**Hand-over after the customer visit: toy quadcopter with lit guards**

The customer runs toy shops and wants a small radio-controlled quadcopter for beginners, with an eight-sided guard round each propeller that lights up. Nose and tail must be able to show different colours, so that a child can see which way it points. They will take 100,000 a year.

What they ask for:
- Shelf price is 30 dollars with handset. The craft alone may cost us 9 dollars.
- It fits a carton space of 140 x 140 x 50 mm and weighs no more than 80 g.
- It hovers for 7 minutes on one 3.7 V lithium cell, the only supply their safety people accept.
- It holds its height by itself, flips at the press of a button, and answers from 30 m. Use is indoors, or outdoors in calm air.
- A child changes the battery without tools and cannot put it in wrongly. Spare batteries charge while the craft flies.
- Charging uses the USB Micro-B lead already in the carton, from any 5 V, 0.5 A port.
- It can be switched off by hand even if the electronics hang. No switch may show from above.
- Nothing that turns can be reached from the side. The cell cannot be reached without breaking its housing.
- It survives 50 N from a hand on its back, 50 N from flying sideways into a wall, and 30 N on the power button.
- It must pass EN 71-1, EN IEC 62115 and ASTM F963.

On our side: we mould and hand-assemble plastic toys. The toolroom can afford moving slides in one small mould only, and the line has no room for glue that must cure.

The handset is a separate job.

---

## What has to be lifted

I start from a guess of 62 g. The pieces come to more: frame 17 + shell 8 + motors 13 + shafts and propellers 2 + battery module 22 + flight board 5 + lights, caps and screws 4 = 71 g. The moulded weights are estimates, so I size everything for 71 g, or 17.8 g a rotor.

The other load cases are 50 N down on the back, 50 N into a guard's side, and 30 N on the button.

## Four ducts round a battery

Two 47 mm bores, 22 mm between them and 5.5 mm outside each make 127 mm. The carton keeps 6.5 mm a side for packing. The shells' seam lies 33 mm above the floor and the back rises 11.7 mm above the seam, which makes 44.7 mm.

The battery sits in the diamond between the ducts. Its rounded corner passes 25.6 mm from a rotor axis. The bore takes 23.5 mm, which leaves 2.1 mm for 0.2 mm play and two 0.7 mm walls.

| Question | Chosen | Rejected, and why |
|---|---|---|
| Guards | Hollow body of two shells | Thin hoops on arms: nowhere to hide a light strip and its leads |
| Drive | Brushed coreless motor, propeller on its shaft | Gearing suits large, slow propellers, but even a 140 mm craft on this layout stops at a 53.5 mm bore. Brushless motors need four three-phase drivers, which add to the cost |
| Landing gear | Motor housings that reach the floor | Separate legs: more pieces, while the 20 mm motors hang down anyway |
| Battery entry | From below | Sliding in from the tail: a 27.4 mm module let into the body cannot pass bores 22 mm apart |
| Charging | Inside the module | A charger in the craft cannot charge a spare during flight |

## Lift from a 44 mm propeller

Three blades reach a radius of 21.9 mm, about 1.6 mm from the bore. The motor is 7 x 20 mm, 17,000 rpm a volt and 0.37 ohm, and gives 0.56 mN m an ampere.

| Each rotor | Hover | Full throttle |
|---|---|---|
| Lift | 17.8 g | 27 g |
| Speed | 27,000 rpm | 33,400 rpm |
| Torque needed | 0.72 mN m | 1.1 mN m |

The controller limits each motor to 2.5 A, so it can give 0.56 x (2.5 − 0.17) = 1.3 mN m. Two bushes inside the motor carry the shaft.

Total lift is 4 x 27 / 71 = 1.5 times the weight at 3.7 V. Ideal power for 27 g through this disc is 2.3 W, against 3.8 W at the shaft. That efficiency is optimistic for so small a propeller and needs a test stand.

Equal hands sit on diagonals, so their torques cancel.

## Seven minutes from one cell

In hover a motor takes 0.72/0.56 + 0.17 = 1.45 A at 68% duty. Four make 3.95 A, and lights and logic bring it to 4.4 A, or 16 W. Seven minutes take 0.51 Ah. A 600 mAh cell gives that from 85% of its charge.

The peak is 4 x 2.5 A plus lights, 10.5 A. The 30 C cell gives 18 A. Two 7 A blades a pole carry 14 A.

## Legs that hold motors

Each leg is 9.4 mm across near its top. Its drafted bore has four ribs that crush on the can, so neither glue nor screw is needed. A 2.5 mm hole in the foot lets a pin push the motor out.

Three struts tie each leg to its duct. The wide one carries the two leads in a channel. A snap-on cap centres the can's top, and its arm closes the channel.

## Guards that glow

A bought strip with nine LEDs stands round 270 degrees of each duct, gripped by ten ribs. It shines through about 0.9 mm of white PP. Each strip has its own data line, so nose and tail can differ.

Where the wall load lands, a rib ties the outer wall to the duct wall below the strip.

## A battery a child can change

The module plugs in upward onto blades, and two latches hold it. Both sit 1 mm off centre, so it cannot go in reversed. The bay covers the charge socket in flight. ABS lets tray and lid be welded, which shuts the cell in without glue.

Freeing a latch should take about 3 N, an estimate still to be tested. A wall on the tray stops each latch after 2 mm at its tip.

## Pieces and how they are made

At 100,000 a year every plastic piece is injection moulded. All but the battery lid are shaped to leave the mould without slides.

| Piece | Material | Process and what it asks |
|---|---|---|
| Lower frame, upper shell | White PP | Moulded; drafted walls, latch ledges open from above |
| Motor cap | White PP | Moulded; loop eyes open upward |
| Propellers, two hands | Clear PP | Moulded; two moulds |
| Power button | TPE | Moulded |
| Battery tray | ABS | Moulded |
| Battery lid | ABS | Moulded; slides form the latches' barbs and grips |
| Flight and protection boards | FR4 | Etched, reflow soldered |
| Antenna | Copper wire | Cut, one bend |
| Barometer foam, cell pad | Self-adhesive foam | Die cut |

Bought: motors, light strips, cell, connectors, switch and sixteen 1.4 x 5 screws.

## Leads, sensing and the off switch

Motor leads of 0.6 mm rise inside the leg, follow the strut and lie flat into plugs pressed in from above. Lead colours tell the two motor hands apart.

The flight board carries gyroscope, barometer and radio. A quarter-wave wire serves as antenna.

The button is flush in the belly. It throws a latch that cuts motors, lights and logic without the controller. A jammed motor is held to 2.5 A and stopped within 0.3 s. If that fails, its fuse opens.

## Assembly and repair

1. Press the motors into the frame, lay their leads and snap on the caps.
2. Push in the light strips.
3. Screw down the finished flight board and press in eight plugs.
4. Lower the shell and drive twelve screws from below.
5. Press on the propellers.
6. Build and weld the battery module aside, then plug it in.

A propeller pulls off by hand. A motor change means opening the shell.

## Verdict on each target

| Target | Verdict |
|---|---|
| 140 x 140 x 50 mm | Met: 127 x 127 x 44.7 mm |
| 80 g | Met on estimated weights: 71 g, 9 g over my first guess |
| 7 minutes on one 3.7 V cell | To be tested; calculated to take 85% of the charge, with the optimistic propeller efficiency. 17% more current would empty the cell; if the test stand shows that, propeller or cell must change |
| Height hold, flip, 30 m reach | To be tested, indoors and outdoors in calm air |
| Two colours | Met |
| Battery change without tools, one way round | Fit met; latch force to be tested |
| Spares charge apart, from a 0.5 A port | Met: charger takes 0.3 A through the module's own USB Micro-B socket |
| Off by hand, no switch on top | Met |
| Nothing turning reached from the side | Met: the blades run below the guard's crest and inside closed ducts, and the smooth, rounded hubs, 7.5 mm high, end 0.9 mm below the crest. Hubs of 8.5 mm would stand 0.1 mm above it |
| Cell enclosed | Closed by a weld all round; its strength is to be tested |
| 50 N, 50 N and 30 N | To be tested |
| Toy standards | To be tested |
| Slides in one mould, no curing glue | Met |
| 9 dollars | Not costed; brushed direct drive, snap caps and slide-free moulds serve it. Bought parts, mouldings and assembly must be priced before release |

Trade-offs, and points still open:
- Lift is only 1.5 times the weight, so flips will be weaker late in a flight. They must be tried on a nearly empty cell; if they fail, the craft must lose weight or gain lift.
- The ducts are open above and below, so fingers can still enter there. Carton and instructions warn to keep fingers, hair and face away from the propellers; whether the open ducts pass is for the toy-standard tests to show. Until then the hazard stays open. If they fail, shell and frame need finger grilles, which aren't in the model yet, and lift and flight time must be worked out anew.
- The battery bay's corners reach about 3 mm into the lower duct mouths and disturb some air.
- The protection chip senses the current across a resistor which heat hardly changes, and is set to trip at 12.25 A, midway between the 10.5 A peak and the blades' 14 A. Cold or warm, it may stray by less than 1.75 A, or 14%; this tolerance still has to be confirmed with its maker. A chip that trips between 12 and 20 A would, near the top of that range, let through more than the blades' 14 A and the cell's 18 A.

design.py (build123d, millimetres) builds the pieces and their assembly, and ends with product, the parts list, where each made piece names the folder of its shop programs. Its other words: bodies: what moves as one, the first standing still; joins: how the copies of a body hold; joints: a tree, each at 0 in the pose drawn; stops: copies that meet at the end of a range; cables: drawn only; order: each copy with the way it comes from, and how far; show: about six seconds of the product at work; yearly: how many are made in a year; spec: the ratings, loads, sizes and flows of such a product; drives: what moves each axis; balances: it walks, flies, swims or balances. Part 1 of 2:

FILE: design.py
"""Toy quadcopter with four lit octagonal guards. The nose points to -y."""

import functools
import math

from build123d import *


# ---- Body. Heights of the shells count from their outer seam.
SEAM = 33  # the seam above the feet
WALL = 0.7
PLAN = 127
ROTOR = 34.5  # each rotor axis from the centre, both ways
GUARD = [(0, 54), (14, PLAN / 2), (45, PLAN / 2), (PLAN / 2, 49), (PLAN / 2, 12.7), (49, 0)]  # a quarter of the outline
CORNER_R = 1.2
CREST = 2.5  # top of the guards
MOULD_LINE = -6  # widest line of the outer wall
CHINE = -11  # foot of the outer wall
BELLY = -13
BEVEL = 2.7  # crest and belly lie this far inside the outline
REVEAL = 0.4  # step at the seam
LIP_INSET, LIP_DEPTH = 1.05, 1.2
BORE = 47
BORE_TOP, DUCT_SEAM, BORE_BOTTOM = -1.5, -4.5, -8.5
BORE_DRAFT = 0.06
OUTER_RIM = [(15, 60), (44, 60), (60, 47.3), (60, 14.2), (47.5, 2.6)]  # where a funnel meets the crest
FRONT_RIM = [*OUTER_RIM, (30, 3), (13, 10), (8.2, 45.5)]
REAR_RIM = [*OUTER_RIM, (30, 2.3), (12.3, 10.5), (8.2, 45.5)]
LOWER_RIM = [*OUTER_RIM, (26.5, 4.2), (9.2, 21.7), (8.2, 45.5)]  # inboard corners
QUARTERS = [(1, -1), (-1, -1), (-1, 1), (1, 1)]  # rotors 1 to 4

# Corners of the facets, right half
SPINE_RIDGE = [(0, -24, 9.3), (0, -5, 11.7), (0, 11.5, 11), (0, 28, 8.7)]
SPINE_SHOULDER = [(5.3, -26.5, 7.2), (5, -0.8, 10.3), (4.9, 6.5, 10.2), (4.6, 29.5, 7)]
SPINE_HIP = [(11.4, -5.5, 4.6), (11, 7, 4.2)]
SPINE_FOOT = [(4.6, -48), (6.9, -46.5), (12, -8.5), (11.3, 9), (6.6, 47), (4.2, 48)]
NOSE_NOTCH = [(0, -22.5, 10.5), (0, -33.5, 4), (5, -49, 2.5)]  # apex, start of the floor, mouth
TAIL_NOTCH = [(0, 27, 9.8), (0, 36, 4.2), (4.5, 49, 2.5)]
PROW = [(0, 53.5, 1.1), (7.3, 48.5, CREST), (14, 62, CREST)]  # the deck falls to the notch at nose and tail
WING_RIDGE = [(8, -6, 5.2), (30, -0.6, 3.6)]
WING_FOOT = [(8, -10.8), (30, -2.1), (30, 1.4), (8, 11.2)]
WING_TIP = (44, -0.5)
VENT = [(16.5, -3.3), (28.3, -0.4), (16.5, 5.8)]
VENT_WALL_FOOT = 0.3

# ---- Pods and struts. The wide strut lies along +x of a pod.
WIDE_STRUT_SKEW = 20  # off the cross axis, toward the centre
POD_D, POD_TOP = 9.4, -14
LEG = [(4.4, -SEAM), (4.53, -27), (4.62, -22.2)]  # radius and height: the taper grows toward the foot
POD_FLOOR = -SEAM + WALL
SEAT_FOOT, SEAT_MOUTH = 7.1, 7.45  # drafted bore for the 7 mm can
SEAT_RIBS = (42, 132, 228, 318)  # crush ribs that grip the can over their whole length
SEAT_RIB = [(-27.8, 6.7, 0.9), (-16.4, 6.94, 0.64), (-14.8, 7.6, 0.58)]  # height, diameter across them, width
LEDGE_D, PUSH_HOLE_D = 5.3, 2.5
SLOT_W, SLOT_TOP = 2.2, -21
SLOT_ANGLES = (85, 180, 275)
STRUT_SLOPE = 20
STRUT_ROOT = -14.2  # top of a strut at the pod's wall
STRUT_WAIST = 1  # its widest line lies this far under its top
NARROW_STRUT = [(3.8, 3, 4.8), (5.8, 1.5, 4.7), (21, 1.5, 3.3), (22.1, 1.8, 3.2), (22.9, 2.6, 3.1), (23.5, 4.2, 3), (26, 4.2, 3)]  # radius, width, depth
WIDE_W, WIDE_DEPTH = 3.1, 4.2
CHANNEL_W, CHANNEL_DEPTH, GROOVE_R = 1.4, 3.3, 4.3  # way of the motor leads
LUG_OUT, LUG_DROP = 0.4, 2.7  # barb, and its catch face under the cap's edge
POD_LUG_W, ARM_LUG_W = 3.4, 2.4

# ---- Motor cap
CAP_D, CAP_TOP_D, CAP_H, CAP_WALL = 9.6, 9.2, 7.4, 1
CAP_HOLE_D, CAP_WINDOW_DEPTH = 4.2, 3.3
LOOP_T, LOOP_BAR, LOOP_RISE, LOOP_DRAFT = 0.8, 1.1, 3.2, 0.04
LOOP_PLAY = 0.05
CATCH_PLAY = 0.2  # under every barb, and over the can
ARM_T, ARM_LOOP_AT = 1, 15.5
ARM_BLEND = [(4.1, 0.9), (6.5, 0.5), (9, 0.2), (12, 0)]  # radius, and what the arm gains a side as it runs into the cap

# ---- Motor: coreless, 7 x 20
MOTOR_D, MOTOR_L, MOTOR_NOSE_D = 7, 20, 2.5
SHAFT_D, SHAFT_OUT = 1, 7
MOTOR_FACE = POD_TOP + CAP_H - CAP_WALL
WIRE_D, WIRE_BEND = 0.6, 1.9

# ---- Propeller
HUB_D, HUB_FOOT_D, HUB_H, HUB_GAP = 4, 3.5, 7.5, 0.7  # the hub ends below the guards' crest
HUB_BAND = (1.9, 4.8)  # the blades grow from here
HUB_BORE, HUB_GRIP = 1.15, 0.93  # three crush flats grip the 1 mm shaft, and let go at a hand's pull
HUB_BORE_DEPTH = SHAFT_OUT - CAP_WALL - HUB_GAP  # pushed home, the hub keeps its gap
BLADES = 3
BLADE_Z, BLADE_T, BLADE_EDGE, CAMBER = 3.3, 0.8, 0.45, 0.05
BLADE = [(1.2, 2.4, 34), (4.5, 4, 30), (9, 6.6, 21), (14, 8.2, 14), (18.5, 7.4, 10.5), (21, 5, 9), (21.9, 2.6, 8.5)]  # radius, width in plan, angle

# ---- Screws: thread-forming, 1.4 x 5
SCREW_D, SCREW_L, SCREW_HEAD_D, SCREW_HEAD_H = 1.4, 5, 2.7, 1.16
PILOT_D, CLEAR_D, WELL_D = 1.1, 1.6, 3.1
BOSS_D, POST_D = 3.1, 4.6
CORNER_SCREW, END_SCREW, SIDE_SCREW = (59.6, 47.3), (17, 58.3), (41, 0)
NOSE_SCREW, TAIL_SCREW = (0, -41), (0, 38)  # unlike, so that the shell fits one way round only
CORNER_SCREWS, END_SCREWS = ([(sx * x, sy * y) for sx, sy in QUARTERS] for x, y in (CORNER_SCREW, END_SCREW))
SIDE_SCREWS = [(side * SIDE_SCREW[0], SIDE_SCREW[1]) for side in (1, -1)]
SHELL_SCREWS = [*CORNER_SCREWS, *END_SCREWS, *SIDE_SCREWS, TAIL_SCREW, NOSE_SCREW]
BOSS_CORES = [(CORNER_SCREWS, 0.7), (SIDE_SCREWS, 1.3), ([NOSE_SCREW], 2.1), ([TAIL_SCREW], 2.7)]  # these holes run on toward the skin
FIN_T, KEY_L, KEY_TOP = 0.75, 2, -1.5  # the tail boss of a reversed shell lands on the key

# ---- Light strips
STRIP_R, STRIP_T, STRIP_H = BORE / 2 + WALL + 0.05, 1.1, 3
STRIP_SEAT = DUCT_SEAM - 0.3 - STRIP_H  # it lies wholly under the duct's seam
STRIP_ARC, LEDS = 270, 9
# Angles count from the outboard side toward the nose or tail. The leads leave at -90.
STRIP_RIBS = [(-86, 26.8), (-60, 26.8), (-30, 26.8), (0, 29.5), (27, 26.8), (60, 26.8), (90, 29.5), (126, 28.8), (150, 26.8), (176, 26.8)]  # angle, outer radius
STRIP_STOP, STRIP_KEEPERS = 181.5, (-75, 45, 165)  # end stop in the frame; ribs of the upper shell that stand over the strip
RIB_TOP, RIB_GRIP = -4.7, 0.25

# ---- Flight board
BOARD_T, BOARD_Z = 0.8, -4.2
BOARD = [(3, 32.4), (7.6, 27.8), (7.6, 21), (23.1, 5.5), (26.5, 5.5), (29.3, 2.7)]  # a quarter of the outline
BOARD_SCREWS = [(0, 29.8), (0, -29.8), (26.5, 0), (-26.5, 0)]
PLUG_PITCH, SOCKET_H, PLUG_TOP, PLUG_GRIP, WIRE_Z = 1.2, 1.4, 1.6, 0.04, 0.9  # Molex Pico-EZmate
SOCKET_BACK, SOCKET_MOUTH = 2, 2.5  # from its centre
MOTOR_SOCKET, LIGHT_SOCKET = (4.4, 22), (11.5, 10)
HEADER_AT, POLES, HEADER_PITCH, HEADER_W, HEADER_H = (-6.2, 14.8), 4, 2.5, 4.4, 2.5  # battery blade connector
HEADER_L = POLES * HEADER_PITCH + 1
CONTACT_T, CONTACT_W, CONTACT_L = 0.6, 3, 4  # each blade
TAIL_W, TAIL_L, TAIL_HOLE_D = 0.8, 1.8, 1.2
SWITCH_AT, SWITCH_W, SWITCH_BODY_H, SWITCH_H, PLUNGER_D, SWITCH_TRAVEL = (20, 0), 6, 3.5, 5, 3.5, 0.25
BUTTON_D, BUTTON_FLANGE_D = 5.4, 7.2
BUTTON_PLAY, BUTTON_SOCKET, BUTTON_GRIP = 0.4, 1, 0.3
BUTTON_Z = BELLY + WALL + BUTTON_PLAY
ANTENNA_AT, ANTENNA_D, ANTENNA_L, ANTENNA_RISE, ANTENNA_TAIL, ANTENNA_BEND = (-20.5, -3.7), 0.6, 28, 2.2, 1.4, 1.2
ANTENNA_HOLE_D, FORK_W, FORK_SLOT = 0.8, 2.8, 0.52
BAROMETER_AT, FOAM_W, FOAM_T = (7.5, 0), 9.4, 2.5  # under the board; the bay's roof squeezes it by a quarter

# ---- Battery module and its bay
PACK_W, PACK_L, PACK_R = 27.4, 44, 3.5
PACK_TOP, PACK_H, PACK_WALL, PACK_PLAY = -6.8, 12.9, 0.9, 0.2
PACK_DRAFT = 0.6  # degrees
LID_RIM, LID_LIP, LEAD_IN = 1.4, 0.8, 0.6
WELD_Z = PACK_TOP - LID_RIM
DIRECTORS_IN, DIRECTOR_W, DIRECTOR_H, BEAD_H = (0.26, 0.64), 0.42, 0.3, 0.16  # the ultrasonic weld melts the lid's two pointed ridges into one flat bead, as wide as the wall
TRAY_RIM = WELD_Z - BEAD_H
SKIRT, NICHE_FOOT = -14.5, -18.8  # lower edges of the bay and of its latch niches
LATCH_X = 1  # off centre, so that the module goes in one way round only
LATCH_W, LATCH_GAP, LATCH_T, LATCH_TAPER, LATCH_TIP = 11, 1, 1.4, 0.2, -25.5
LATCH_FACE = PACK_L / 2 + LATCH_GAP + LATCH_T
BARB_W, BARB_Z, BARB_GRIP = 5, -17.2, 0.6
GRIP_RIBS, GRIP_RIB_OUT, GRIP_LIP_OUT = (-20.6, -22.4), 0.5, 1.2
STOP_PITCH, STOP_L, STOP_GAP = 6, 5, 2  # a stop on the tray backs each latch; the gap is at its tip
CELL_W, CELL_L, CELL_T, CELL_SEAL, CELL_START = 25, 32, 10, 3, -20.3
CELL_Z = PACK_TOP - PACK_H + PACK_WALL
TAB_X, TAB_W, TAB_Y, TAB_L = 8, 3, 19, 2
PAD_W, PAD_L, PAD_T, PAD_R, PAD_WEB = 22, 29, 1.5, 1, 3
PROTECTION_W, PROTECTION_L, PROTECTION_Y, PROTECTION_CHAMFER = 25, 9, 16.4, 1.5
PROTECTION_HOLD, PROTECTION_PROP = (11.8, 18), (0, 15.7)  # clamped between ribs and pegs; propped between its two sockets
PROTECTION_POST, PROTECTION_POST_W, PROTECTION_POST_L, POST_LEAD_IN = (12.3, 13.8), 0.9, 2, 0.3  # and between ribs and posts on the cell's side of the sockets
PACK_SOCKET_H = 5
PROTECTION_Z = PACK_TOP - 0.1 - PACK_SOCKET_H - BOARD_T
USB_AT, USB_W, USB_T = (6, 14.2), 7.5, 2.45  # USB Micro-B, upright
USB_STAKES = [(-2.8, 1.075, 1.2), (0, -1.075, 1.6), (2.8, 1.075, 1.2)]  # place and length of each slot
CHARGE_LED_AT, CHARGE_LED_HOLE_D = (0.5, 19.1), 1.2

UP = (Align.CENTER, Align.CENTER, Align.MIN)
DOWN = (Align.CENTER, Align.CENTER, Align.MAX)


def all_round(quarter):
    """A quarter outline, given from the y axis to the x axis, mirrored into a whole one that runs anticlockwise."""
    half = quarter + [(x, -y) for x, y in quarter[::-1] if y]
    return (half + [(-x, y) for x, y in half[::-1] if x])[::-1]


def inset(corners, by):
    """The corners of an anticlockwise polygon whose sides have moved in."""
    moved = []
    for k, corner in enumerate(corners):
        a, b = ((Vector(q) - Vector(p)).normalized() for p, q in ((corners[k - 1], corner), (corner, corners[(k + 1) % len(corners)])))
        step = Vector(-a.Y - b.Y, a.X + b.X) * (by / (1 + a.dot(b)))
        moved.append((corner[0] + step.X, corner[1] + step.Y))
    return moved


def guard_block(levels):
    """The outline of the four guards, lofted through (height, inset) levels."""
    with BuildPart() as block:
        for z, by in levels:
            with BuildSketch(Plane.XY.offset(z)) as level:
                Polygon(*inset(all_round(GUARD), by), align=None)
                fillet([v for v in level.vertices() if min(abs(v.X), abs(v.Y)) > 1], CORNER_R)
        loft(ruled=True)
    return block.part


def duct(quarter, rim, bore_end, rim_z, wall):
    """One half of a duct: the bore from the duct's seam, then the funnel out to its octagonal rim. With a wall, its hidden side."""
    way = math.copysign(1, rim_z - bore_end)
    corners = [Vector(quarter[0] * x, quarter[1] * y) for x, y in inset(rim[::-1], -0.7 * wall)]
    centre = Vector(quarter[0] * ROTOR, quarter[1] * ROTOR)
    spokes = [(corner - centre).normalized() for corner in corners]

    def circle(radius, z):
        on = lambda spoke: centre + spoke.normalized() * radius + Vector(0, 0, z)
        return Wire([Edge.make_three_point_arc(on(a), on(a + b), on(b)) for a, b in zip(spokes, spokes[1:] + spokes[:1])])

    flare = -BORE_DRAFT if way < 0 and not wall else BORE_DRAFT
    sections = [circle(BORE / 2 + wall - min(flare, 0), DUCT_SEAM), circle(BORE / 2 + wall + max(flare, 0), bore_end - way * 0.55 * wall)]
    sections += [Wire.make_polygon([corner + Vector(0, 0, z) for corner in corners]) for z in (rim_z - way * 0.7 * wall, rim_z + way * 0.3)]
    return Solid.make_loft(sections, ruled=True).clean()


def upper_ducts(wall):
    return [duct(q, FRONT_RIM if q[1] < 0 else REAR_RIM, BORE_TOP, CREST, wall) for q in QUARTERS]


def lower_ducts(wall):
    return [duct(q, LOWER_RIM, BORE_BOTTOM, BELLY, wall) for q in QUARTERS]


def facets(corners, sides=(1, -1)):
    """The faceted solid over corners that are given for the right side."""
    with BuildPart() as solid:
        ConvexPolyhedron(sorted({(side * x, y, z) for x, y, z in corners for side in sides}), align=None)
    return solid.part


def spine(wall):
    """The raised back with a V notch at each end. With a wall, the room under it."""
    top = [(max(x - wall / 2, 0), y, z - 0.95 * wall) for x, y, z in SPINE_RIDGE + SPINE_SHOULDER]
    hip = [(x - 0.85 * wall, y, z - 0.6 * wall) for x, y, z in SPINE_HIP]
    foot = [(x - 0.8 * wall, y, z) for x, y in SPINE_FOOT for z in (CREST - 0.8 * wall, CREST - 2 * wall)]
    with BuildPart() as back:
        add(facets(top + hip + foot))
        for notch in (NOSE_NOTCH, TAIL_NOTCH):
            floor = [(x + wall / 2, y - math.copysign(wall / 3, y), z - 0.9 * wall) for x, y, z in notch]
            add(facets(floor + [(x, y, 14) for x, y, z in floor]), mode=Mode.SUBTRACT)
    return back.part


def wings(wall):
    """The low ridges between front and rear guards. With a wall, the room under them."""
    ridge = [(x, y + wall / 3, z - wall) for x, y, z in WING_RIDGE]
    foot = [(x, y - math.copysign(wall / 2, y), z) for x, y in WING_FOOT for z in (CREST - wall, CREST - 2 * wall)]
    tips = [] if wall else [facets([ridge[1], *[p for p in foot if p[0] == ridge[1][0]], (*WING_TIP, CREST)], (side,)) for side in (1, -1)]
    return [facets(ridge + foot, (side,)) for side in (1, -1)] + tips


def prows(wall):
    return [facets([(x, end * y, z) for x, y, low in PROW for z in (low - wall, CREST + 1)]) for end in (1, -1)]


def round_ducts(angles):
    """Places on the four rotor axes whose x points at these angles, from the outboard side toward the nose or tail."""
    return [Location((sx * ROTOR, sy * ROTOR), 90 - 90 * sx + sx * sy * angle) for sx, sy in QUARTERS for angle in angles]


def upper_room(wall):
    """What lies under the top skin, before the ducts pass through it."""
    with BuildPart() as room:
        add(guard_block([(DUCT_SEAM - 1, 2.5 * wall), (REVEAL + wall / 2, 2.5 * wall + 0.08), (CREST - wall, BEVEL + 0.4 * wall)]))
        add(prows(wall), mode=Mode.SUBTRACT)
        add([spine(wall), *wings(wall)])
    return room.part


@functools.cache
def make_upper_shell():
    with BuildPart() as room:
        add(upper_room(WALL))
        add(upper_ducts(WALL), mode=Mode.SUBTRACT)
        with BuildSketch(Plane.XY.offset(CREST + 2)):  # screw bosses
            with Locations(*SHELL_SCREWS):
                Circle(BOSS_D / 2 + 0.12)
        extrude(amount=DUCT_SEAM - CREST - 2, taper=1, mode=Mode.SUBTRACT)
        with BuildSketch(Plane.XY):  # keepers over the light strips
            with Locations(*round_ducts(STRIP_KEEPERS)), Locations((BORE / 2 + WALL / 2, 0)):
                Rectangle(WALL / 2 + STRIP_T + 0.1, FIN_T + 0.1, align=(Align.MIN, Align.CENTER))
        extrude(amount=DUCT_SEAM, taper=0.7, mode=Mode.SUBTRACT)
        for side in (1, -1):  # the inboard wall of each vent
            with Locations((side * (VENT[0][0] - WALL / 2), (VENT[0][1] + VENT[2][1]) / 2, VENT_WALL_FOOT)):
                Box(WALL, VENT[2][1] - VENT[0][1], 6, align=UP, mode=Mode.SUBTRACT)
    with BuildPart() as shell:
        add(guard_block([(0, REVEAL), (REVEAL, REVEAL + 0.03), (CREST, BEVEL)]))
        add(guard_block([(-LIP_DEPTH, LIP_INSET + 0.08), (0, LIP_INSET)]))  # locating lip
        with Locations(*CORNER_SCREWS):
            Cylinder(4.5, LIP_DEPTH, align=DOWN, mode=Mode.SUBTRACT)
        add(guard_block([(DUCT_SEAM, 2.02), (0, 2.02)]))  # stock for the duct walls and bosses
        add(upper_ducts(0), mode=Mode.SUBTRACT)
        add(prows(0), mode=Mode.SUBTRACT)
        add([spine(0), *wings(0)])
        add(room.part, mode=Mode.SUBTRACT)
        with BuildSketch(Plane.XY.offset(VENT_WALL_FOOT - 0.1)):
            Polygon(*VENT, align=None)
            mirror(about=Plane.YZ)
        extrude(amount=6, mode=Mode.SUBTRACT)
        with Locations(*[(x, y, DUCT_SEAM) for x, y in SHELL_SCREWS]):
            Cylinder(PILOT_D / 2, SCREW_L - 0.2, align=UP, mode=Mode.SUBTRACT)
        for places, length in BOSS_CORES:
            with Locations(*[(x, y, DUCT_SEAM + SCREW_L - 0.2) for x, y in places]):
                Cone(PILOT_D / 2, PILOT_D / 2 - 0.05, length, align=UP, mode=Mode.SUBTRACT)
    return shell.part


def pod_place(quarter, z=0):
    sx, sy = quarter
    skew = math.radians(WIDE_STRUT_SKEW)
    return Location((sx * ROTOR, sy * ROTOR, z), (0, 0, math.degrees(math.atan2(-sy * math.sin(skew), -sx * math.cos(skew)))))


PODS = [pod_place(quarter) for quarter in QUARTERS]


def strut_top(radius):
    return STRUT_ROOT + (radius - POD_D / 2) * math.tan(math.radians(STRUT_SLOPE))


def along_strut(rows):
    """A loft along a strut. Each row is a radius and the right half of its section, with heights from the strut's top."""
    with BuildPart() as run:
        for radius, half in rows:
            with BuildSketch(Plane.YZ.offset(radius)):
                points = [(y, strut_top(radius) + z) for y, z in half]
                Polygon(*points, *[(-y, z) for y, z in points[::-1]], align=None)
        loft(ruled=True)
    return run.part


def strut(rows, lean):
    return along_strut([(r, [(w / 2 - 1.3 * lean, -deep), (w / 2, -STRUT_WAIST), (w / 2 - lean, 0)]) for r, w, deep in rows])


def facing(angle):
    """The upright plane through a pod's axis that looks out at this angle."""
    return Plane((0, 0, 0), x_dir=Vector(0, 1).rotate(Axis.Z, angle), z_dir=Vector(1, 0).rotate(Axis.Z, angle))


def slots(top, bottom, reach):
    """The three upright slots of a leg or windows of a cap: round at the end called top, widening toward the other."""
    way = math.copysign(1, bottom - top)
    with BuildPart() as cut:
        for angle in SLOT_ANGLES:
            with BuildSketch(facing(angle).offset(reach)):
                with BuildLine():
                    side, flare = SLOT_W / 2, abs(bottom - top) / 70
                    ThreePointArc((-side, top + way * side * 0.8), (0, top), (side, top + way * side * 0.8))
                    Polyline((side, top + way * side * 0.8), (side + flare, bottom), (-side - flare, bottom), (-side, top + way * side * 0.8))
                make_face()
            extrude(amount=POD_D / 2 + 0.12 - reach)
    return cut.part


@functools.cache
def pod():
    """A leg with its three struts and the lugs that the cap's loops catch."""
    radius, waist = POD_D / 2, STRUT_ROOT - STRUT_WAIST
    lug = CAP_D / 2 + LOOP_PLAY + LUG_OUT
    with BuildPart() as lugs:
        with BuildSketch(Plane.XZ):
            Polygon((4, POD_TOP - LUG_DROP), (lug, POD_TOP - LUG_DROP), (lug, POD_TOP - 0.95), (radius - 0.1, POD_TOP - 0.05), (4, POD_TOP - 0.05), align=None)
        revolve(axis=Axis.Z)
        with BuildSketch(Plane.XY.offset(POD_TOP)):
            with PolarLocations(radius, 3, 60):
                Rectangle(3, POD_LUG_W)
        extrude(amount=-LUG_DROP - 1, mode=Mode.INTERSECT)
    with BuildPart() as leg:
        with BuildSketch(Plane.XZ) as side:
            Polygon((0, -SEAM), *LEG, (radius, waist), (radius - 0.02, POD_TOP), (0, POD_TOP), align=None)
            fillet(side.vertices().group_by(Axis.Y)[0].sort_by(Axis.X)[-1], 0.6)
        revolve(axis=Axis.Z)
        add(lugs.part)
        with BuildSketch(Plane.XY.offset(waist - 2)):  # swelling over the leads' groove
            with Locations((GROOVE_R - 0.3, 0)):
                RectangleRounded(2.6, WIDE_W - 0.2, 0.6)
        extrude(amount=-SEAM - waist + 2.01, taper=0.6)
        add(strut([(3.8, WIDE_W, WIDE_DEPTH), (27, WIDE_W, WIDE_DEPTH)], 0.04))
        barb = WIDE_W / 2 + LOOP_PLAY + LUG_OUT
        add(along_strut([(ARM_LOOP_AT + s * ARM_LUG_W / 2, [(barb, -LUG_DROP), (barb, -0.85), (WIDE_W / 2 - 0.1, -0.05)]) for s in (-1, 1)]))
        for angle in (120, 240):
            add(strut(NARROW_STRUT, 0.15).rotate(Axis.Z, angle))
        with BuildPart(mode=Mode.SUBTRACT):
            add(slots(SLOT_TOP, -SEAM - 1, 3))
            with Locations((0, 0, MOTOR_FACE - MOTOR_L)):
                Cylinder(MOTOR_D / 2, MOTOR_L, align=UP, mode=Mode.SUBTRACT)
                Cone(MOTOR_D / 2 - 0.15, MOTOR_D / 2, 7, align=DOWN, mode=Mode.SUBTRACT)
    return leg.part


@functools.cache
def pod_hollow():
    """The motor's seat on its ledge, and the way of its leads up the leg and along the wide strut"""
    ledge = MOTOR_FACE - MOTOR_L
    with BuildPart() as rib:
        for z, across, width in SEAT_RIB:
            with BuildSketch(Plane((across / 2, 0, z))):
                Rectangle(0.6, width, align=(Align.MIN, Align.CENTER))
        loft(ruled=True)
    with BuildPart() as hollow:
        with BuildSketch(Plane.XZ):
            Polygon((0, -SEAM), (PUSH_HOLE_D / 2, -SEAM), (PUSH_HOLE_D / 2, POD_FLOOR), (LEDGE_D / 2 - 0.05, POD_FLOOR), (LEDGE_D / 2, ledge), (SEAT_FOOT / 2, ledge),
                    (SEAT_MOUTH / 2, POD_TOP - 0.5), (SEAT_MOUTH / 2 + 0.2, POD_TOP), (SEAT_MOUTH / 2 + 0.2, POD_TOP + 1), (0, POD_TOP + 1), align=None)
        revolve(axis=Axis.Z)
        add([rib.part.rotate(Axis.Z, angle) for angle in SEAT_RIBS], mode=Mode.SUBTRACT)
        with BuildSketch(Plane.XY.offset(POD_FLOOR)):
            with Locations((GROOVE_R - 1.1, 0)):
                Rectangle(2, CHANNEL_W - 0.1)
        extrude(amount=STRUT_ROOT - 2 - POD_FLOOR, taper=-0.55)
        add(along_strut([(r, [(CHANNEL_W / 2 + 0.04, -CHANNEL_DEPTH), (CHANNEL_W / 2 + 0.12, 4)]) for r in (3, 27)]))
    return hollow.part


def bay_block(levels):
    """The battery module's plan, lofted through (height, growth) levels."""
    with BuildPart() as block:
        for z, grow in levels:
            with BuildSketch(Plane.XY.offset(z)):
                RectangleRounded(PACK_W + 2 * grow, PACK_L + 2 * grow, PACK_R + grow)
        loft(ruled=True)
    return block.part


def niche_block(levels):
    """The plan of both latch niches, lofted through (height, growth sideways, growth endways) levels."""
    with BuildPart() as block:
        for z, wide, long in levels:
            with BuildSketch(Plane((LATCH_X, 0, z))):
                RectangleRounded(LATCH_W + 2 * wide, 2 * (LATCH_FACE + long), 0.3)
        loft(ruled=True)
    return block.part


@functools.cache
def bay_pocket():
    """The room for the module, with a lead-in at the niches' mouths and another at the skirt."""
    mouth, throat = NICHE_FOOT - 0.1, NICHE_FOOT + LEAD_IN + 0.1
    with BuildPart() as pocket:
        add(bay_block([(mouth, PACK_PLAY + 0.4 + LEAD_IN), (throat, PACK_PLAY + 0.4), (SKIRT - 0.3, PACK_PLAY + 0.35), (SKIRT + 0.4, PACK_PLAY + 0.1), (PACK_TOP, PACK_PLAY)]))
        add(niche_block([(mouth, 0.45 + LEAD_IN, PACK_PLAY + LEAD_IN + 0.2), (throat, 0.45, PACK_PLAY), (PACK_TOP, 0.3, PACK_PLAY - 0.12)]))
    return pocket.part


@functools.cache
def latch_windows():
    """Open from above, so that each leaves a ledge for a barb."""
    with BuildPart() as windows:
        with BuildSketch(Plane.XY.offset(BARB_Z - CATCH_PLAY)):
            with Locations(*[(LATCH_X, end * (LATCH_FACE + 0.6)) for end in (1, -1)]):
                Rectangle(BARB_W + 0.6, 1.4)
        extrude(amount=PACK_TOP + 2 - BARB_Z, taper=-0.6)
    return windows.part


CORNER_POSTS = [Location((sx * CORNER_SCREW[0], sy * CORNER_SCREW[1]), math.degrees(math.atan2(sy, 2 * sx))) for sx, sy in QUARTERS]


@functools.cache
def screw_wells():
    """The corner wells run out to the outer wall and core their webs"""
    with BuildPart() as wells:
        with BuildSketch(Plane.XY.offset(MOULD_LINE - WALL)):
            with Locations(*CORNER_POSTS):
                Rectangle(5, WELL_D - 0.6, align=(Align.MIN, Align.CENTER))
        extrude(amount=BELLY - MOULD_LINE, taper=-1)
        add(guard_block([(BELLY - 1, WALL + 0.35), (MOULD_LINE, WALL + 0.5)]), mode=Mode.INTERSECT)
        with Locations(*[(x, y, DUCT_SEAM - WALL) for x, y in SHELL_SCREWS]):
            Cone(WELL_D / 2 + 0.08, WELL_D / 2, DUCT_SEAM - BELLY, align=DOWN)
    return wells.part


def lower_room(wall):
    return guard_block([(1, wall + 0.14), (CHINE + 0.5 * wall, wall + 0.3), (BELLY + wall, BEVEL + 0.36 * wall)])


def fin(plane, outline):
    """An upright rib with its draft, from an outline in an upright plane."""
    low, high = min(z for x, z in outline), max(z for x, z in outline)
    with BuildPart() as rib:
        with BuildSketch(plane):
            Polygon(*outline, align=None)
        extrude(amount=1, both=True)
        with BuildSketch(Plane(plane.origin, x_dir=-plane.z_dir, z_dir=plane.x_dir)):
            root = FIN_T / 2 + (high - low) / 100
            Polygon((-root, low), (root, low), (FIN_T / 2, high), (-FIN_T / 2, high), align=None)
        extrude(amount=PLAN, both=True, mode=Mode.INTERSECT)
    return rib.part


@functools.cache
def strip_rib(reach):
    """A seat for the light strip and a fin that presses it to the duct wall"""
    face = STRIP_R + STRIP_T - RIB_GRIP
    return fin(Plane.XZ, [(BORE / 2, BELLY), (reach + 0.2, BELLY), (reach, RIB_TOP - 0.8), (reach - 0.5, RIB_TOP), (face + 0.5, RIB_TOP), (face, RIB_TOP - 0.7), (face, STRIP_SEAT), (BORE / 2, STRIP_SEAT)])


def strip_stop():
    """The strip is laid in from this end"""
    reach = STRIP_R + STRIP_T
    return fin(Plane.XZ, [(BORE / 2, BELLY), (reach + 0.1, BELLY), (reach, RIB_TOP), (BORE / 2, RIB_TOP)])


def shell_key():
    """Stands beside the nose post, where the tail boss would come down"""
    middle = -TAIL_SCREW[1]
    near, far = middle - KEY_L / 2 + 0.2, middle + KEY_L / 2 + 0.2
    return fin(Plane.YZ, [(near - 0.1, BELLY), (far + 0.15, BELLY), (far, KEY_TOP), (near, KEY_TOP), (near - 0.05, DUCT_SEAM - 0.2)])


def antenna_fork():
    """Stands beside the left post and grips the antenna at three quarters of its length"""
    y, z = ANTENNA_AT[1], BOARD_Z + BOARD_T + ANTENNA_RISE
    half = [(FORK_SLOT / 2, z - ANTENNA_D / 2), (FORK_SLOT / 2, z + 0.3), (FORK_SLOT / 2 + 0.4, z + 0.8), (FORK_W / 2, z + 0.8), (FORK_W / 2 + 0.3, BELLY)]
    return fin(Plane.YZ.offset(-SIDE_SCREW[0]), [(y + across, up) for across, up in half] + [(y - across, up) for across, up in half[::-1]])


@functools.cache
def make_lower_frame():
    roof, grow = PACK_TOP + WALL, PACK_PLAY + WALL
    niche = 0.3 + WALL, 1.4 + WALL
    with BuildPart() as room:
        add(lower_room(WALL))
        add(lower_ducts(WALL), mode=Mode.SUBTRACT)
        add(bay_block([(BELLY, grow + 0.08), (roof, grow)]), mode=Mode.SUBTRACT)
        add(niche_block([(BELLY, niche[0] + 0.1, niche[1] + 0.1), (roof, *niche)]), mode=Mode.SUBTRACT)
        with Locations(*[(x, y, DUCT_SEAM) for x, y in SHELL_SCREWS]):
            Cone(POST_D / 2 + 0.1, POST_D / 2, DUCT_SEAM - BELLY, align=DOWN, mode=Mode.SUBTRACT)
        with BuildSketch(Plane.XY.offset(BELLY)):  # webs that tie the corner posts to the wall
            with Locations(*CORNER_POSTS):
                Rectangle(5, POST_D - 0.2, align=(Align.MIN, Align.CENTER))
        extrude(amount=MOULD_LINE - BELLY, taper=1, mode=Mode.SUBTRACT)
        with Locations(*[(x, y, BOARD_Z) for x, y in BOARD_SCREWS]):
            Cone(BOSS_D / 2 + 0.18, BOSS_D / 2, BOARD_Z - BELLY, align=DOWN, mode=Mode.SUBTRACT)
        ribs = [place * strip_rib(reach) for angle, reach in STRIP_RIBS for place in round_ducts([angle])]
        add([*ribs, *[place * strip_stop() for place in round_ducts([STRIP_STOP])], shell_key(), antenna_fork()], mode=Mode.SUBTRACT)
    with BuildPart() as frame:
        add(guard_block([(0, 0.15), (MOULD_LINE, 0), (CHINE, 0.35), (BELLY, BEVEL)]))
        add(lower_ducts(0), mode=Mode.SUBTRACT)
        with Locations(*PODS):
            add(pod())
        add(bay_block([(SKIRT, grow + 0.04), (BORE_BOTTOM, grow + 0.12)]))  # skirt round the battery
        add(niche_block([(NICHE_FOOT, niche[0] + LEAD_IN, niche[1]), (BELLY, niche[0] + LEAD_IN + 0.07, niche[1] + 0.1)]))
        add(room.part, mode=Mode.SUBTRACT)
        with Locations(*PODS):
            add(pod_hollow(), mode=Mode.SUBTRACT)
        add([bay_pocket(), latch_windows(), screw_wells()], mode=Mode.SUBTRACT)
        with Locations(*[(x, y, DUCT_SEAM) for x, y in SHELL_SCREWS]):
            Cylinder(CLEAR_D / 2, 2 * WALL, align=DOWN, mode=Mode.SUBTRACT)
        with Locations(*[(x, y, BOARD_Z) for x, y in BOARD_SCREWS]):
            Cylinder(PILOT_D / 2, SCREW_L, align=DOWN, mode=Mode.SUBTRACT)
        with Locations((*HEADER_AT, roof)):
            Box(HEADER_L + 0.6, HEADER_W + 0.6, 2 * WALL, align=DOWN, mode=Mode.SUBTRACT)
        with Locations((*SWITCH_AT, BELLY)):
            Cylinder(BUTTON_D / 2 + BUTTON_PLAY, WALL, align=UP, mode=Mode.SUBTRACT)
    return frame.part


@functools.cache
def cap_room():
    with BuildPart() as room:
        with Locations((0, 0, POD_TOP)):
            Cone(MOTOR_D / 2 + 0.15, MOTOR_D / 2 + 0.05, CAP_H - CAP_WALL + CATCH_PLAY, align=UP)
    return room.part


@functools.cache
def cap_windows():
    """What is open from above: the three windows in the shoulder and the eye of each loop."""
    catch = LUG_DROP + CATCH_PLAY
    top = POD_TOP + CAP_H
    with BuildPart() as windows:
        with BuildSketch(Plane.XY.offset(POD_TOP - catch)):
            with PolarLocations(CAP_D / 2 + 0.3, 3, 60):
                Rectangle(2.4, POD_LUG_W + 0.4)
        extrude(amount=catch + LOOP_RISE + 0.5, taper=-0.7)
        with Locations((0, 0, POD_TOP - catch)):
            Cone(CAP_D / 2 + 0.07, CAP_D / 2 - 0.03, catch + LOOP_RISE + 0.5, align=UP, mode=Mode.SUBTRACT)
        with BuildPart():
            add(along_strut([(ARM_LOOP_AT + s * (ARM_LUG_W / 2 + 0.2), [(WIDE_W / 2 + 1.5, -catch), (WIDE_W / 2 + 1.5, 2)]) for s in (-1, 1)]))
            Box(2 * BORE, WIDE_W + 0.04, 2 * SEAM, mode=Mode.SUBTRACT)
        add(slots(top - CAP_WINDOW_DEPTH, top + 0.5, 3.2))
    return windows.part


@functools.cache
def make_motor_cap():
    """Drawn in the pod's place: it covers the motor, and its arm closes the wire channel."""
    radius, top = CAP_D / 2, POD_TOP + CAP_H
    inner, low = radius + LOOP_PLAY, LUG_DROP + CATCH_PLAY + LOOP_BAR
    with BuildPart() as loops:
        with BuildSketch(Plane.XZ):
            Polygon((inner + LOOP_DRAFT, POD_TOP - low + 0.3), (inner + 0.2, POD_TOP - low), (inner + LOOP_T - LOOP_DRAFT, POD_TOP - low), (inner + LOOP_T, POD_TOP), (inner + LOOP_T - 0.1, POD_TOP + LOOP_RISE / 2),
                    (radius - 0.3, POD_TOP + LOOP_RISE + 0.4), (radius - 0.3, POD_TOP), (inner, POD_TOP), align=None)
        revolve(axis=Axis.Z)
        with BuildPart(mode=Mode.INTERSECT):
            for angle in (60, 180, 300):
                with BuildSketch(facing(angle).offset(3.5)) as outline:
                    side = [(POD_LUG_W / 2 + 1.2, POD_TOP - low - 0.01), (POD_LUG_W / 2 + 1.26, POD_TOP), (POD_LUG_W / 2 + 1.18, POD_TOP + 5)]
                    Polygon(*side, *[(-x, z) for x, z in side[::-1]], align=None)
                    fillet(outline.vertices().group_by(Axis.Y)[0], 0.9)
                extrude(amount=3)
    half, out = WIDE_W / 2, WIDE_W / 2 + LOOP_PLAY + LOOP_T
    with BuildPart() as cap:
        with Locations((0, 0, POD_TOP)):
            Cone(radius, CAP_TOP_D / 2, CAP_H, align=UP)
        fillet(cap.edges().sort_by(Axis.Z)[-1], 1)
        add(loops.part)
        add(along_strut([(r, [(half + gain, 0.02), (half + gain - 0.02, ARM_T - 0.3), (half + gain - 0.35, ARM_T)]) for r, gain in (*ARM_BLEND, (BORE / 2 - 0.2, 0))]))
        with Locations((0, 0, POD_TOP)):
            Cylinder(inner, 1, align=DOWN, mode=Mode.SUBTRACT)
        ends = [ARM_LOOP_AT + s * (ARM_LUG_W / 2 + 1.1) for s in (-1, 1)]
        with BuildPart():  # a loop on each side of the arm
            add(along_strut([(r, [(out - LOOP_DRAFT, -low), (out, 0.25), (out - 0.05, 0.5), (half - 0.2, ARM_T - 0.05)]) for r in ends]))
            add(along_strut([(r, [(half + LOOP_PLAY + 0.2, -low - 0.1), (half + LOOP_PLAY + LOOP_DRAFT, -low + 0.3), (half + LOOP_PLAY, 0.02)]) for r in ends]), mode=Mode.SUBTRACT)
        with BuildSketch(Plane.XZ):  # tongue that closes the notch in the duct wall
            start, face, back = BORE / 2 - 0.6, BORE / 2 + 0.05, BORE / 2 + WALL - 0.03
            Polygon((start, strut_top(start) + 0.02), (back, strut_top(back) + 0.02), (back, DUCT_SEAM - 0.05), (face, DUCT_SEAM - 0.05), (face, strut_top(face) + ARM_T - 0.1), (start, strut_top(start) + ARM_T - 0.1), align=None)
        extrude(amount=CHANNEL_W / 2, both=True)
        add([cap_room(), cap_windows()], mode=Mode.SUBTRACT)
        with Locations((0, 0, top)):
            Hole(CAP_HOLE_D / 2, CAP_WALL + 0.1)
    return cap.part


def blade_line(row, hand, t):
    """The point of a blade's mean line at t, from -1 at the trailing edge to 1 at the leading edge."""
    radius, width, angle = row
    return -hand * t * width / 2, BLADE_Z + t * width / 2 * math.tan(math.radians(angle)) + CAMBER * width * (1 - t * t)


def propeller(hand):
    """hand: 1 turns clockwise from above, -1 the other way."""
    with BuildPart() as blade:
        for row in BLADE:
            thick = BLADE_T / math.cos(math.radians(row[2]))
            back, face = ([(y, z + side * (BLADE_EDGE + (thick - BLADE_EDGE) * (1 - t ** 4)) / 2) for t in (-1, -0.6, 0, 0.6, 1) for y, z in [blade_line(row, hand, t)]] for side in (1, -1))
            with BuildSketch(Plane.YZ.offset(row[0])):
                with BuildLine():
                    Spline(*back)
                    Line(back[-1], face[-1])
                    Spline(*face[::-1])
                    Line(face[0], back[0])
                make_face()
        loft()
    with BuildPart() as prop:
        with BuildSketch(Plane.XZ) as hub:
            Polygon((0, 0), (HUB_FOOT_D / 2, 0), (HUB_D / 2, HUB_BAND[0]), (HUB_D / 2, HUB_BAND[1]), (HUB_D / 2 - 0.08, HUB_H), (0, HUB_H), align=None)
            fillet(hub.vertices().group_by(Axis.Y)[-1].sort_by(Axis.X)[-1], 1.5)
        revolve(axis=Axis.Z)
        with PolarLocations(0, BLADES):
            add(blade.part)
        with BuildSketch():
            Circle(HUB_BORE / 2)
            RegularPolygon(HUB_GRIP / 2, 3, major_radius=False, mode=Mode.INTERSECT)
        extrude(amount=HUB_BORE_DEPTH, mode=Mode.SUBTRACT)
        Cone(HUB_BORE / 2 + 0.2, HUB_GRIP / 2 - 0.05, 0.6, align=UP, mode=Mode.SUBTRACT)
    return prop.part


@functools.cache
def make_propeller_a():
    return propeller(1)


@functools.cache
def make_propeller_b():
    return propeller(-1)


def make_motor_can():
    with BuildPart() as can:
        Cylinder(MOTOR_D / 2, MOTOR_L, align=DOWN)
        fillet(can.edges().group_by(Axis.Z)[-1], 0.4)
        Cylinder(MOTOR_NOSE_D / 2, 0.5, align=UP)  # nose of the front bush
        with Locations((0, 0, -MOTOR_L)):
            Cylinder(MOTOR_D / 2 - 0.5, 0.8, mode=Mode.SUBTRACT)  # the brush cap lies inside the rim
        with Locations((0, 0, 0.5)):
            Hole(SHAFT_D / 2 + 0.03, MOTOR_L - 1.5)
    return can.part


def make_motor_shaft():
    with BuildPart() as shaft:
        with Locations((0, 0, SHAFT_OUT)):
            Cylinder(SHAFT_D / 2, SHAFT_OUT + MOTOR_L - 3, align=DOWN)
        chamfer(shaft.edges().group_by(Axis.Z)[-1], 0.1)
    return shaft.part


def make_motor_can_b():
    """The anticlockwise motor differs only in its brushes and the colours of its leads."""
    return make_motor_can()


def make_motor_shaft_b():
    return make_motor_shaft()


def make_light_strip():
    """A flexible strip in clear silicone, bent round a duct wall with its LEDs facing out"""
    with BuildPart() as strip:
        with BuildSketch(Plane.XZ):
            with Locations((STRIP_R, 0)):
                Rectangle(STRIP_T, STRIP_H, align=Align.MIN)
        revolve(axis=Axis.Z, revolution_arc=STRIP_ARC)
        with Locations((0, 0, STRIP_H / 2)):
            with PolarLocations(STRIP_R + STRIP_T, LEDS, STRIP_ARC / LEDS / 2, STRIP_ARC):
                Box(0.9, 2, 2)
    return strip.part


def socket_place(quarter, at):
    """Its leads leave outboard, along x."""
    return Location((quarter[0] * at[0], quarter[1] * at[1], 0), (0, 0, 90 * quarter[0]))


MOTOR_SOCKETS, LIGHT_SOCKETS = ([socket_place(quarter, at) for quarter in QUARTERS] for at in (MOTOR_SOCKET, LIGHT_SOCKET))


def make_flight_board():
    with BuildPart() as board:
        with BuildSketch():
            Polygon(*all_round(BOARD), align=None)
            with Locations(*BOARD_SCREWS):
                Circle(CLEAR_D / 2, mode=Mode.SUBTRACT)
            with Locations(HEADER_AT), GridLocations(HEADER_PITCH, 0, POLES, 1):
                Circle(TAIL_HOLE_D / 2, mode=Mode.SUBTRACT)
            with Locations(ANTENNA_AT):
                Circle(ANTENNA_HOLE_D / 2, mode=Mode.SUBTRACT)
        extrude(amount=BOARD_T)
    return board.part


def plug_section(poles, grip=0):
    """Molex Pico-EZmate 78172 in plan: the housing, and the two keys that lock it by friction."""
    with BuildSketch() as section:
        with Locations((0, -SOCKET_MOUTH)):
            Rectangle(poles * PLUG_PITCH + 0.4, SOCKET_MOUTH + SOCKET_BACK - 0.6, align=(Align.CENTER, Align.MIN))
        with Locations((0, 0.6)):
            Rectangle(poles * PLUG_PITCH + 1 + grip, 0.8)
    return section.sketch


def socket(poles):
    """Molex Pico-EZmate 78171, 1.2 mm pitch: the plug is pressed in from above, and its leads lie flat toward -y."""
    with BuildPart() as header:
        with Locations((0, (SOCKET_BACK - SOCKET_MOUTH) / 2)):
            Box(poles * PLUG_PITCH + 1.8, SOCKET_BACK + SOCKET_MOUTH, SOCKET_H, align=UP)
        with BuildSketch(Plane.XY.offset(0.3)):
            add(plug_section(poles))
        extrude(amount=SOCKET_H, mode=Mode.SUBTRACT)
        with Locations((0, SOCKET_BACK)), GridLocations(PLUG_PITCH, 0, poles, 1):
            Box(0.3, 0.5, 0.15, align=UP)
    return header.part


def plug(poles):
    with BuildPart() as housing:
        with BuildSketch(Plane.XY.offset(0.3)):
            add(plug_section(poles, PLUG_GRIP))
        extrude(amount=PLUG_TOP - 0.3)
    return housing.part


def make_motor_socket():
    return socket(2)


def make_motor_plug():
    return plug(2)


def make_light_socket():
    return socket(3)


def make_light_plug():
    return plug(3)


def make_battery_header():
    """Battery blade connector, 2.5 mm pitch, hanging under the board. Two blades carry each pole."""
    with BuildPart() as blade:
        with Locations((0, 0, -HEADER_H)):
            Box(CONTACT_T, CONTACT_W, CONTACT_L, align=DOWN)
        chamfer(blade.edges().group_by(Axis.Z)[0].filter_by(Axis.X), 0.8)
        Box(CONTACT_T, TAIL_W, TAIL_L, align=UP)
    with BuildPart() as header:
        Box(HEADER_L, HEADER_W, HEADER_H, align=DOWN)
        with GridLocations(HEADER_PITCH, 0, POLES, 1):
            add(blade.part)
    return header.part


def make_battery_socket():
    """Each slot has a funnel, and a sprung fork that follows the blade to either side."""
    slot = CONTACT_T + 0.6
    with BuildPart() as way:
        with BuildSketch(Plane.XZ.offset(-HEADER_W / 2 + 0.3)):
            half = [(slot / 2 + 0.5, 0), (slot / 2, -0.7), (slot / 2, -1.2), (CONTACT_T / 2, -2), (CONTACT_T / 2, -2.8), (slot / 2, -3.4), (slot / 2, -CONTACT_L - 0.3)]
            Polygon(*half[::-1], *[(-x, z) for x, z in half], align=None)
        extrude(amount=HEADER_W - 0.6)
    with BuildPart() as block:
        Box(HEADER_L, HEADER_W, PACK_SOCKET_H, align=UP)
        with Locations((0, 0, PACK_SOCKET_H)), GridLocations(HEADER_PITCH, 0, POLES, 1):
            add(way.part, mode=Mode.SUBTRACT)
        with GridLocations(HEADER_PITCH, 0, POLES, 1):
            Box(CONTACT_T, TAIL_W, TAIL_L, align=DOWN)
    return block.part


def make_charge_socket():
    """USB Micro-B receptacle, upright: a mouth of 6.9 x 1.85 round its tongue."""
    with BuildPart() as shell:
        with BuildSketch() as outline:
            Rectangle(USB_W, USB_T)
            chamfer(outline.vertices().group_by(Axis.Y)[0], 0.9)
        extrude(amount=PACK_SOCKET_H)
        with BuildSketch(Plane.XY.offset(PACK_SOCKET_H)) as mouth:
            Rectangle(6.9, 1.85)
            chamfer(mouth.vertices().group_by(Axis.Y)[0], 0.75)
            with Locations((0, 0.3)):
                Rectangle(5, 0.6, mode=Mode.SUBTRACT)
        extrude(amount=-3.5, mode=Mode.SUBTRACT)
        for x, y, length in USB_STAKES:
            with Locations((x, y)):
                Box(length - 0.4, 0.25, BOARD_T + 0.2, align=DOWN)
    return shell.part


def make_switch_body():
    """Tactile switch 6 x 6 x 5, hanging under the board."""
    with BuildPart() as body:
        Box(SWITCH_W, SWITCH_W, SWITCH_BODY_H, align=DOWN)
        with GridLocations(4.5, 7.4, 2, 2):
            Box(0.7, 1.6, 0.3, align=DOWN)
        with Locations((0, 0, -SWITCH_BODY_H)):
            Cylinder(PLUNGER_D / 2 + 0.1, 0.8 + SWITCH_TRAVEL, align=UP, mode=Mode.SUBTRACT)
    return body.part


def make_switch_plunger():
    with BuildPart() as plunger:
        with Locations((0, 0, -SWITCH_H)):
            Cylinder(PLUNGER_D / 2, SWITCH_H - SWITCH_BODY_H + 0.8, align=UP)
        chamfer(plunger.edges().group_by(Axis.Z)[0], 0.15)
    return plunger.part


def make_power_button():
    """A soft cap stretched over the switch's plunger, flush with the belly. It touches neither belly nor switch body, and its flange keeps it captive"""
    seat = BOARD_Z - SWITCH_H - BUTTON_Z
    radius, grip, rim, face = BUTTON_D / 2, (PLUNGER_D - BUTTON_GRIP) / 2, seat + BUTTON_SOCKET, BELLY - BUTTON_Z
    with BuildPart() as button:
        with BuildSketch(Plane.XZ) as side:
            Polygon((0, face), (radius - 0.03, face), (radius, 0), (BUTTON_FLANGE_D / 2, 0), (BUTTON_FLANGE_D / 2, 1), (radius + 0.1, 1), (radius + 0.04, rim),
                    (grip + 0.25, rim), (grip, rim - 0.3), (grip, seat), (grip - 0.7, seat), (grip - 0.76, face + 1.6), (0, face + 1.6), align=None)
            fillet(side.vertices().group_by(Axis.Y)[0].sort_by(Axis.X)[-1], 0.5)
        revolve(axis=Axis.Z)
    return button.part


def make_antenna():
    """A quarter wave at 2.4 GHz"""
    with BuildPart() as wire:
        with BuildLine(Plane.XZ) as path:
            FilletPolyline((0, -ANTENNA_TAIL), (0, ANTENNA_RISE), (-ANTENNA_L, ANTENNA_RISE), radius=ANTENNA_BEND)
        with BuildSketch(Plane.XY.offset(-ANTENNA_TAIL)):
            Circle(ANTENNA_D / 2)
        sweep(path=path.line)
    return wire.part


def foam_frame(width, length, thickness):
    with BuildPart() as pad:
        with BuildSketch():
            RectangleRounded(width, length, PAD_R)
            RectangleRounded(width - 2 * PAD_WEB, length - 2 * PAD_WEB, PAD_R / 2, mode=Mode.SUBTRACT)
        extrude(amount=thickness)
    return pad.part


def make_barometer_foam():
    """The sensor stands free in the window, which the bay's roof closes. It breathes through the open cells, out of light and rotor wash"""
    return foam_frame(FOAM_W, FOAM_W, FOAM_T)


def make_cell_pad():
    return foam_frame(PAD_W, PAD_L, PAD_T)

def latch_stop():
    """A wall with two gussets under the tray's end, on which the pinched latch comes to rest."""
    floor, edge = PACK_TOP - PACK_H, LATCH_FACE - LATCH_T + 1.5 * LATCH_TAPER - STOP_GAP
    with BuildPart() as stop:
        for z, end, length, thick in ((floor + 0.5, PACK_L / 2 - 0.5, STOP_L, PACK_WALL + 0.3), (LATCH_TIP, edge, 1.5, PACK_WALL)):
            half = [(STOP_PITCH - thick) / 2, (STOP_PITCH + thick) / 2]
            side = [(half[0], end - thick), (half[0], end - length), (half[1], end - length), (half[1], end)]
            with BuildSketch(Plane.XY.offset(z)) as section:
                Polygon(*side, *[(-x, y) for x, y in side[::-1]], align=None)
                fillet(section.vertices(), 0.25)
        loft()
    return stop.part


def make_battery_tray():
    floor = PACK_TOP - PACK_H
    with BuildPart() as room:
        with BuildSketch(Plane.XY.offset(TRAY_RIM)):
            RectangleRounded(PACK_W - 2 * PACK_WALL, PACK_L - 2 * PACK_WALL, PACK_R - PACK_WALL)
        extrude(amount=CELL_Z - TRAY_RIM, taper=PACK_DRAFT)
        fillet(room.faces().sort_by(Axis.Z)[0].edges(), 0.4)
        with BuildSketch(Plane.XY.offset(CELL_Z)):  # ribs under the protection board
            with Locations((0, PROTECTION_POST[1]), (0, PROTECTION_HOLD[1])), GridLocations(PACK_W - 3, 0, 2, 1):
                Rectangle(2, PACK_WALL + 0.15)
            with Locations(PROTECTION_PROP):
                Rectangle(2.4, PACK_WALL + 0.15)
        extrude(amount=PROTECTION_Z - CELL_Z, taper=0.7, mode=Mode.SUBTRACT)
    with BuildPart() as tray:
        with BuildSketch(Plane.XY.offset(TRAY_RIM)):
            RectangleRounded(PACK_W, PACK_L, PACK_R)
        extrude(amount=floor - TRAY_RIM, taper=PACK_DRAFT)
        fillet(tray.faces().sort_by(Axis.Z)[0].edges(), 1)
        with Locations(Location((LATCH_X, 0), 0), Location((LATCH_X, 0), 180)):
            add(latch_stop())
        add(room.part, mode=Mode.SUBTRACT)
    return tray.part


def latch():
    """A spring arm on a round bend, with its barb and a ribbed finger tab that ends in a lip."""
    root, bend_z, back = PACK_L / 2, WELD_Z - LATCH_GAP, LATCH_FACE - LATCH_T
    barb = LATCH_FACE + PACK_PLAY + BARB_GRIP
    ribs = [point for z in GRIP_RIBS for point in ((LATCH_FACE, z + 0.5), (LATCH_FACE + GRIP_RIB_OUT, z + 0.3), (LATCH_FACE + GRIP_RIB_OUT, z - 0.2), (LATCH_FACE, z - 0.5))]
    lip = [(LATCH_FACE, LATCH_TIP + 1.4), (LATCH_FACE + GRIP_LIP_OUT, LATCH_TIP + 1.1), (LATCH_FACE + GRIP_LIP_OUT, LATCH_TIP + 0.3), (LATCH_FACE + GRIP_LIP_OUT - 0.4, LATCH_TIP)]
    with BuildPart() as arm:
        with BuildSketch(Plane.YZ):
            with BuildLine():
                RadiusArc((root, PACK_TOP), (LATCH_FACE, bend_z), LATCH_GAP + LATCH_T)
                Polyline((LATCH_FACE, bend_z), *ribs, *lip, (back + 1.5 * LATCH_TAPER, LATCH_TIP), (back + LATCH_TAPER, BARB_Z), (back, bend_z))
                RadiusArc((back, bend_z), (root, WELD_Z), -LATCH_GAP)
                Polyline((root, WELD_Z), (root - PACK_WALL, WELD_Z), (root - PACK_WALL, PACK_TOP), (root, PACK_TOP))
            make_face()
        extrude(amount=LATCH_W / 2, both=True)
        with BuildSketch(Plane.XZ):  # lead-in, draft and blunt corners
            side = [(LATCH_W / 2 - 1.2, LATCH_TIP), (LATCH_W / 2 - 0.2, LATCH_TIP + 1), (LATCH_W / 2, WELD_Z), (LATCH_W / 2, PACK_TOP - LEAD_IN), (LATCH_W / 2 - LEAD_IN, PACK_TOP)]
            Polygon(*side, *[(-x, z) for x, z in side[::-1]], align=None)
        extrude(amount=-PACK_L, mode=Mode.INTERSECT)
        with BuildSketch(Plane.YZ):
            Polygon((LATCH_FACE, BARB_Z), (barb, BARB_Z), (barb, BARB_Z + 0.4), (LATCH_FACE, BARB_Z + 2.6), align=None)
        extrude(amount=BARB_W / 2, both=True)
    return arm.part


def battery_lid(ridges_in, ridge_w, ridge_h, ridge_tip):
    """Carries the two latches; pinch their tabs to pull the module out. The bay covers the charge socket in flight. The weld runs round under its rim, and bears the latches' roots"""
    ceiling, inside = PACK_TOP - PACK_WALL, (PACK_W - 2 * PACK_WALL - 0.1, PACK_L - 2 * PACK_WALL - 0.1, PACK_R - PACK_WALL)
    with BuildPart() as lid:
        with BuildSketch(Plane.XY.offset(WELD_Z)):
            RectangleRounded(PACK_W, PACK_L, PACK_R)
        extrude(amount=LID_RIM)
        chamfer(lid.faces().sort_by(Axis.Z)[-1].edges(), LEAD_IN)
        with Locations(Location((LATCH_X, 0), 0), Location((LATCH_X, 0), 180)):
            add(latch())
        with BuildSketch(Plane.XY.offset(WELD_Z)):
            RectangleRounded(*inside)
        extrude(amount=ceiling - WELD_Z, taper=25, mode=Mode.SUBTRACT)
        for ridge_in in ridges_in:
            with BuildPart():
                for side, mode in ((1, Mode.ADD), (-1, Mode.SUBTRACT)):
                    add(bay_block([(WELD_Z, side * ridge_w / 2 - ridge_in), (WELD_Z - ridge_h, side * ridge_tip / 2 - ridge_in)]), mode=mode)
        with BuildSketch(Plane.XY.offset(ceiling)):  # lips locate the lid for welding, at its ends only: nothing hard stands over the cell
            RectangleRounded(*inside)
            with Locations((0, CELL_START)):
                Rectangle(PACK_W, PROTECTION_HOLD[1] - 0.6 - CELL_START, align=(Align.CENTER, Align.MIN), mode=Mode.SUBTRACT)
            RectangleRounded(inside[0] - 2 * PACK_WALL, inside[1] - 2 * PACK_WALL, inside[2] - PACK_WALL, mode=Mode.SUBTRACT)
            with Locations((0, CELL_START)), GridLocations(PACK_W, 0, 2, 1):
                Rectangle(2 * PACK_R, PACK_R, mode=Mode.SUBTRACT)
        extrude(amount=WELD_Z - LID_LIP - ceiling)
        with Locations((0, PROTECTION_HOLD[1], ceiling)), GridLocations(2 * PROTECTION_HOLD[0], 0, 2, 1):  # hold the protection board down
            Cone(0.55, 0.6, ceiling - PROTECTION_Z - BOARD_T, align=DOWN)
        with BuildSketch(Plane.XY.offset(ceiling)):  # keep it from tipping against the cell when a plug is pulled
            with Locations((0, PROTECTION_POST[1])), GridLocations(2 * PROTECTION_POST[0], 0, 2, 1):
                Rectangle(PROTECTION_POST_W, PROTECTION_POST_L)
        posts = extrude(amount=PROTECTION_Z + BOARD_T - ceiling, taper=PACK_DRAFT)
        chamfer([edge for edge in posts.edges().group_by(Axis.Z)[0].filter_by(Axis.Y) if abs(edge.center().X) > PROTECTION_POST[0]], POST_LEAD_IN)
        with BuildSketch(Plane.XY.offset(PACK_TOP)):
            with Locations(HEADER_AT):
                Rectangle(HEADER_L + 0.2, HEADER_W + 0.2)
            with Locations(USB_AT):
                RectangleRounded(USB_W + 0.5, USB_T + 0.5, 0.3)
            with Locations(CHARGE_LED_AT):
                Circle(CHARGE_LED_HOLE_D / 2)
        extrude(amount=-PACK_WALL, mode=Mode.SUBTRACT)
    return lid.part


def make_battery_lid():
    return battery_lid([PACK_WALL / 2], PACK_WALL, BEAD_H, PACK_WALL)


def make_cell():
    """Pouch cell 102535 with its sealed end and two tabs."""
    end, rise, start = CELL_START + CELL_L, PROTECTION_Z - CELL_Z, TAB_Y - TAB_L / 2
    with BuildPart() as cell:
        with Locations((0, CELL_START + CELL_L / 2)):
            Box(CELL_W, CELL_L, CELL_T, align=UP)
        fillet(cell.edges(), 1.2)
        with Locations((0, end, 1.2)):
            Box(CELL_W - 3, 2 * CELL_SEAL, 0.5, align=UP)
        with BuildSketch(Plane.YZ.offset(TAB_X)):
            Polygon((end, 1.4), (start + 0.2, 1.4), (start + 0.2, rise - 0.2), (start + TAB_L, rise - 0.2), (start + TAB_L, rise), (start, rise), (start, 1.6), (end, 1.6), align=None)
        tab = extrude(amount=TAB_W / 2, both=True)
        mirror(tab, about=Plane.YZ)
    return cell.part


def make_protection_board():
    """It also charges the cell"""
    with BuildPart() as board:
        with BuildSketch() as plan:
            Rectangle(PROTECTION_W, PROTECTION_L)
            chamfer(plan.vertices().group_by(Axis.Y)[-1], PROTECTION_CHAMFER)
            with Locations((HEADER_AT[0], HEADER_AT[1] - PROTECTION_Y)), GridLocations(HEADER_PITCH, 0, POLES, 1):
                Circle(TAIL_HOLE_D / 2, mode=Mode.SUBTRACT)
            for x, y, length in USB_STAKES:
                with Locations((USB_AT[0] + x, USB_AT[1] - PROTECTION_Y + y)):
                    SlotOverall(length, 0.5, mode=Mode.SUBTRACT)
        extrude(amount=BOARD_T)
    return board.part


def make_screw():
    with BuildPart() as screw:
        with BuildSketch(Plane.XZ):
            Polygon((0, -SCREW_L), (0.15, -SCREW_L), (SCREW_D / 2, 1.1 - SCREW_L), (SCREW_D / 2, 0), (SCREW_HEAD_D / 2, 0), (SCREW_HEAD_D / 2, 0.67), (0.95, SCREW_HEAD_H), (0, SCREW_HEAD_H), align=None)
        revolve(axis=Axis.Z)
        with Locations((0, 0, SCREW_HEAD_H)), PolarLocations(0, 2, 0, 180):
            Box(1.5, 0.35, 0.6, align=DOWN, mode=Mode.SUBTRACT)
    return screw.part
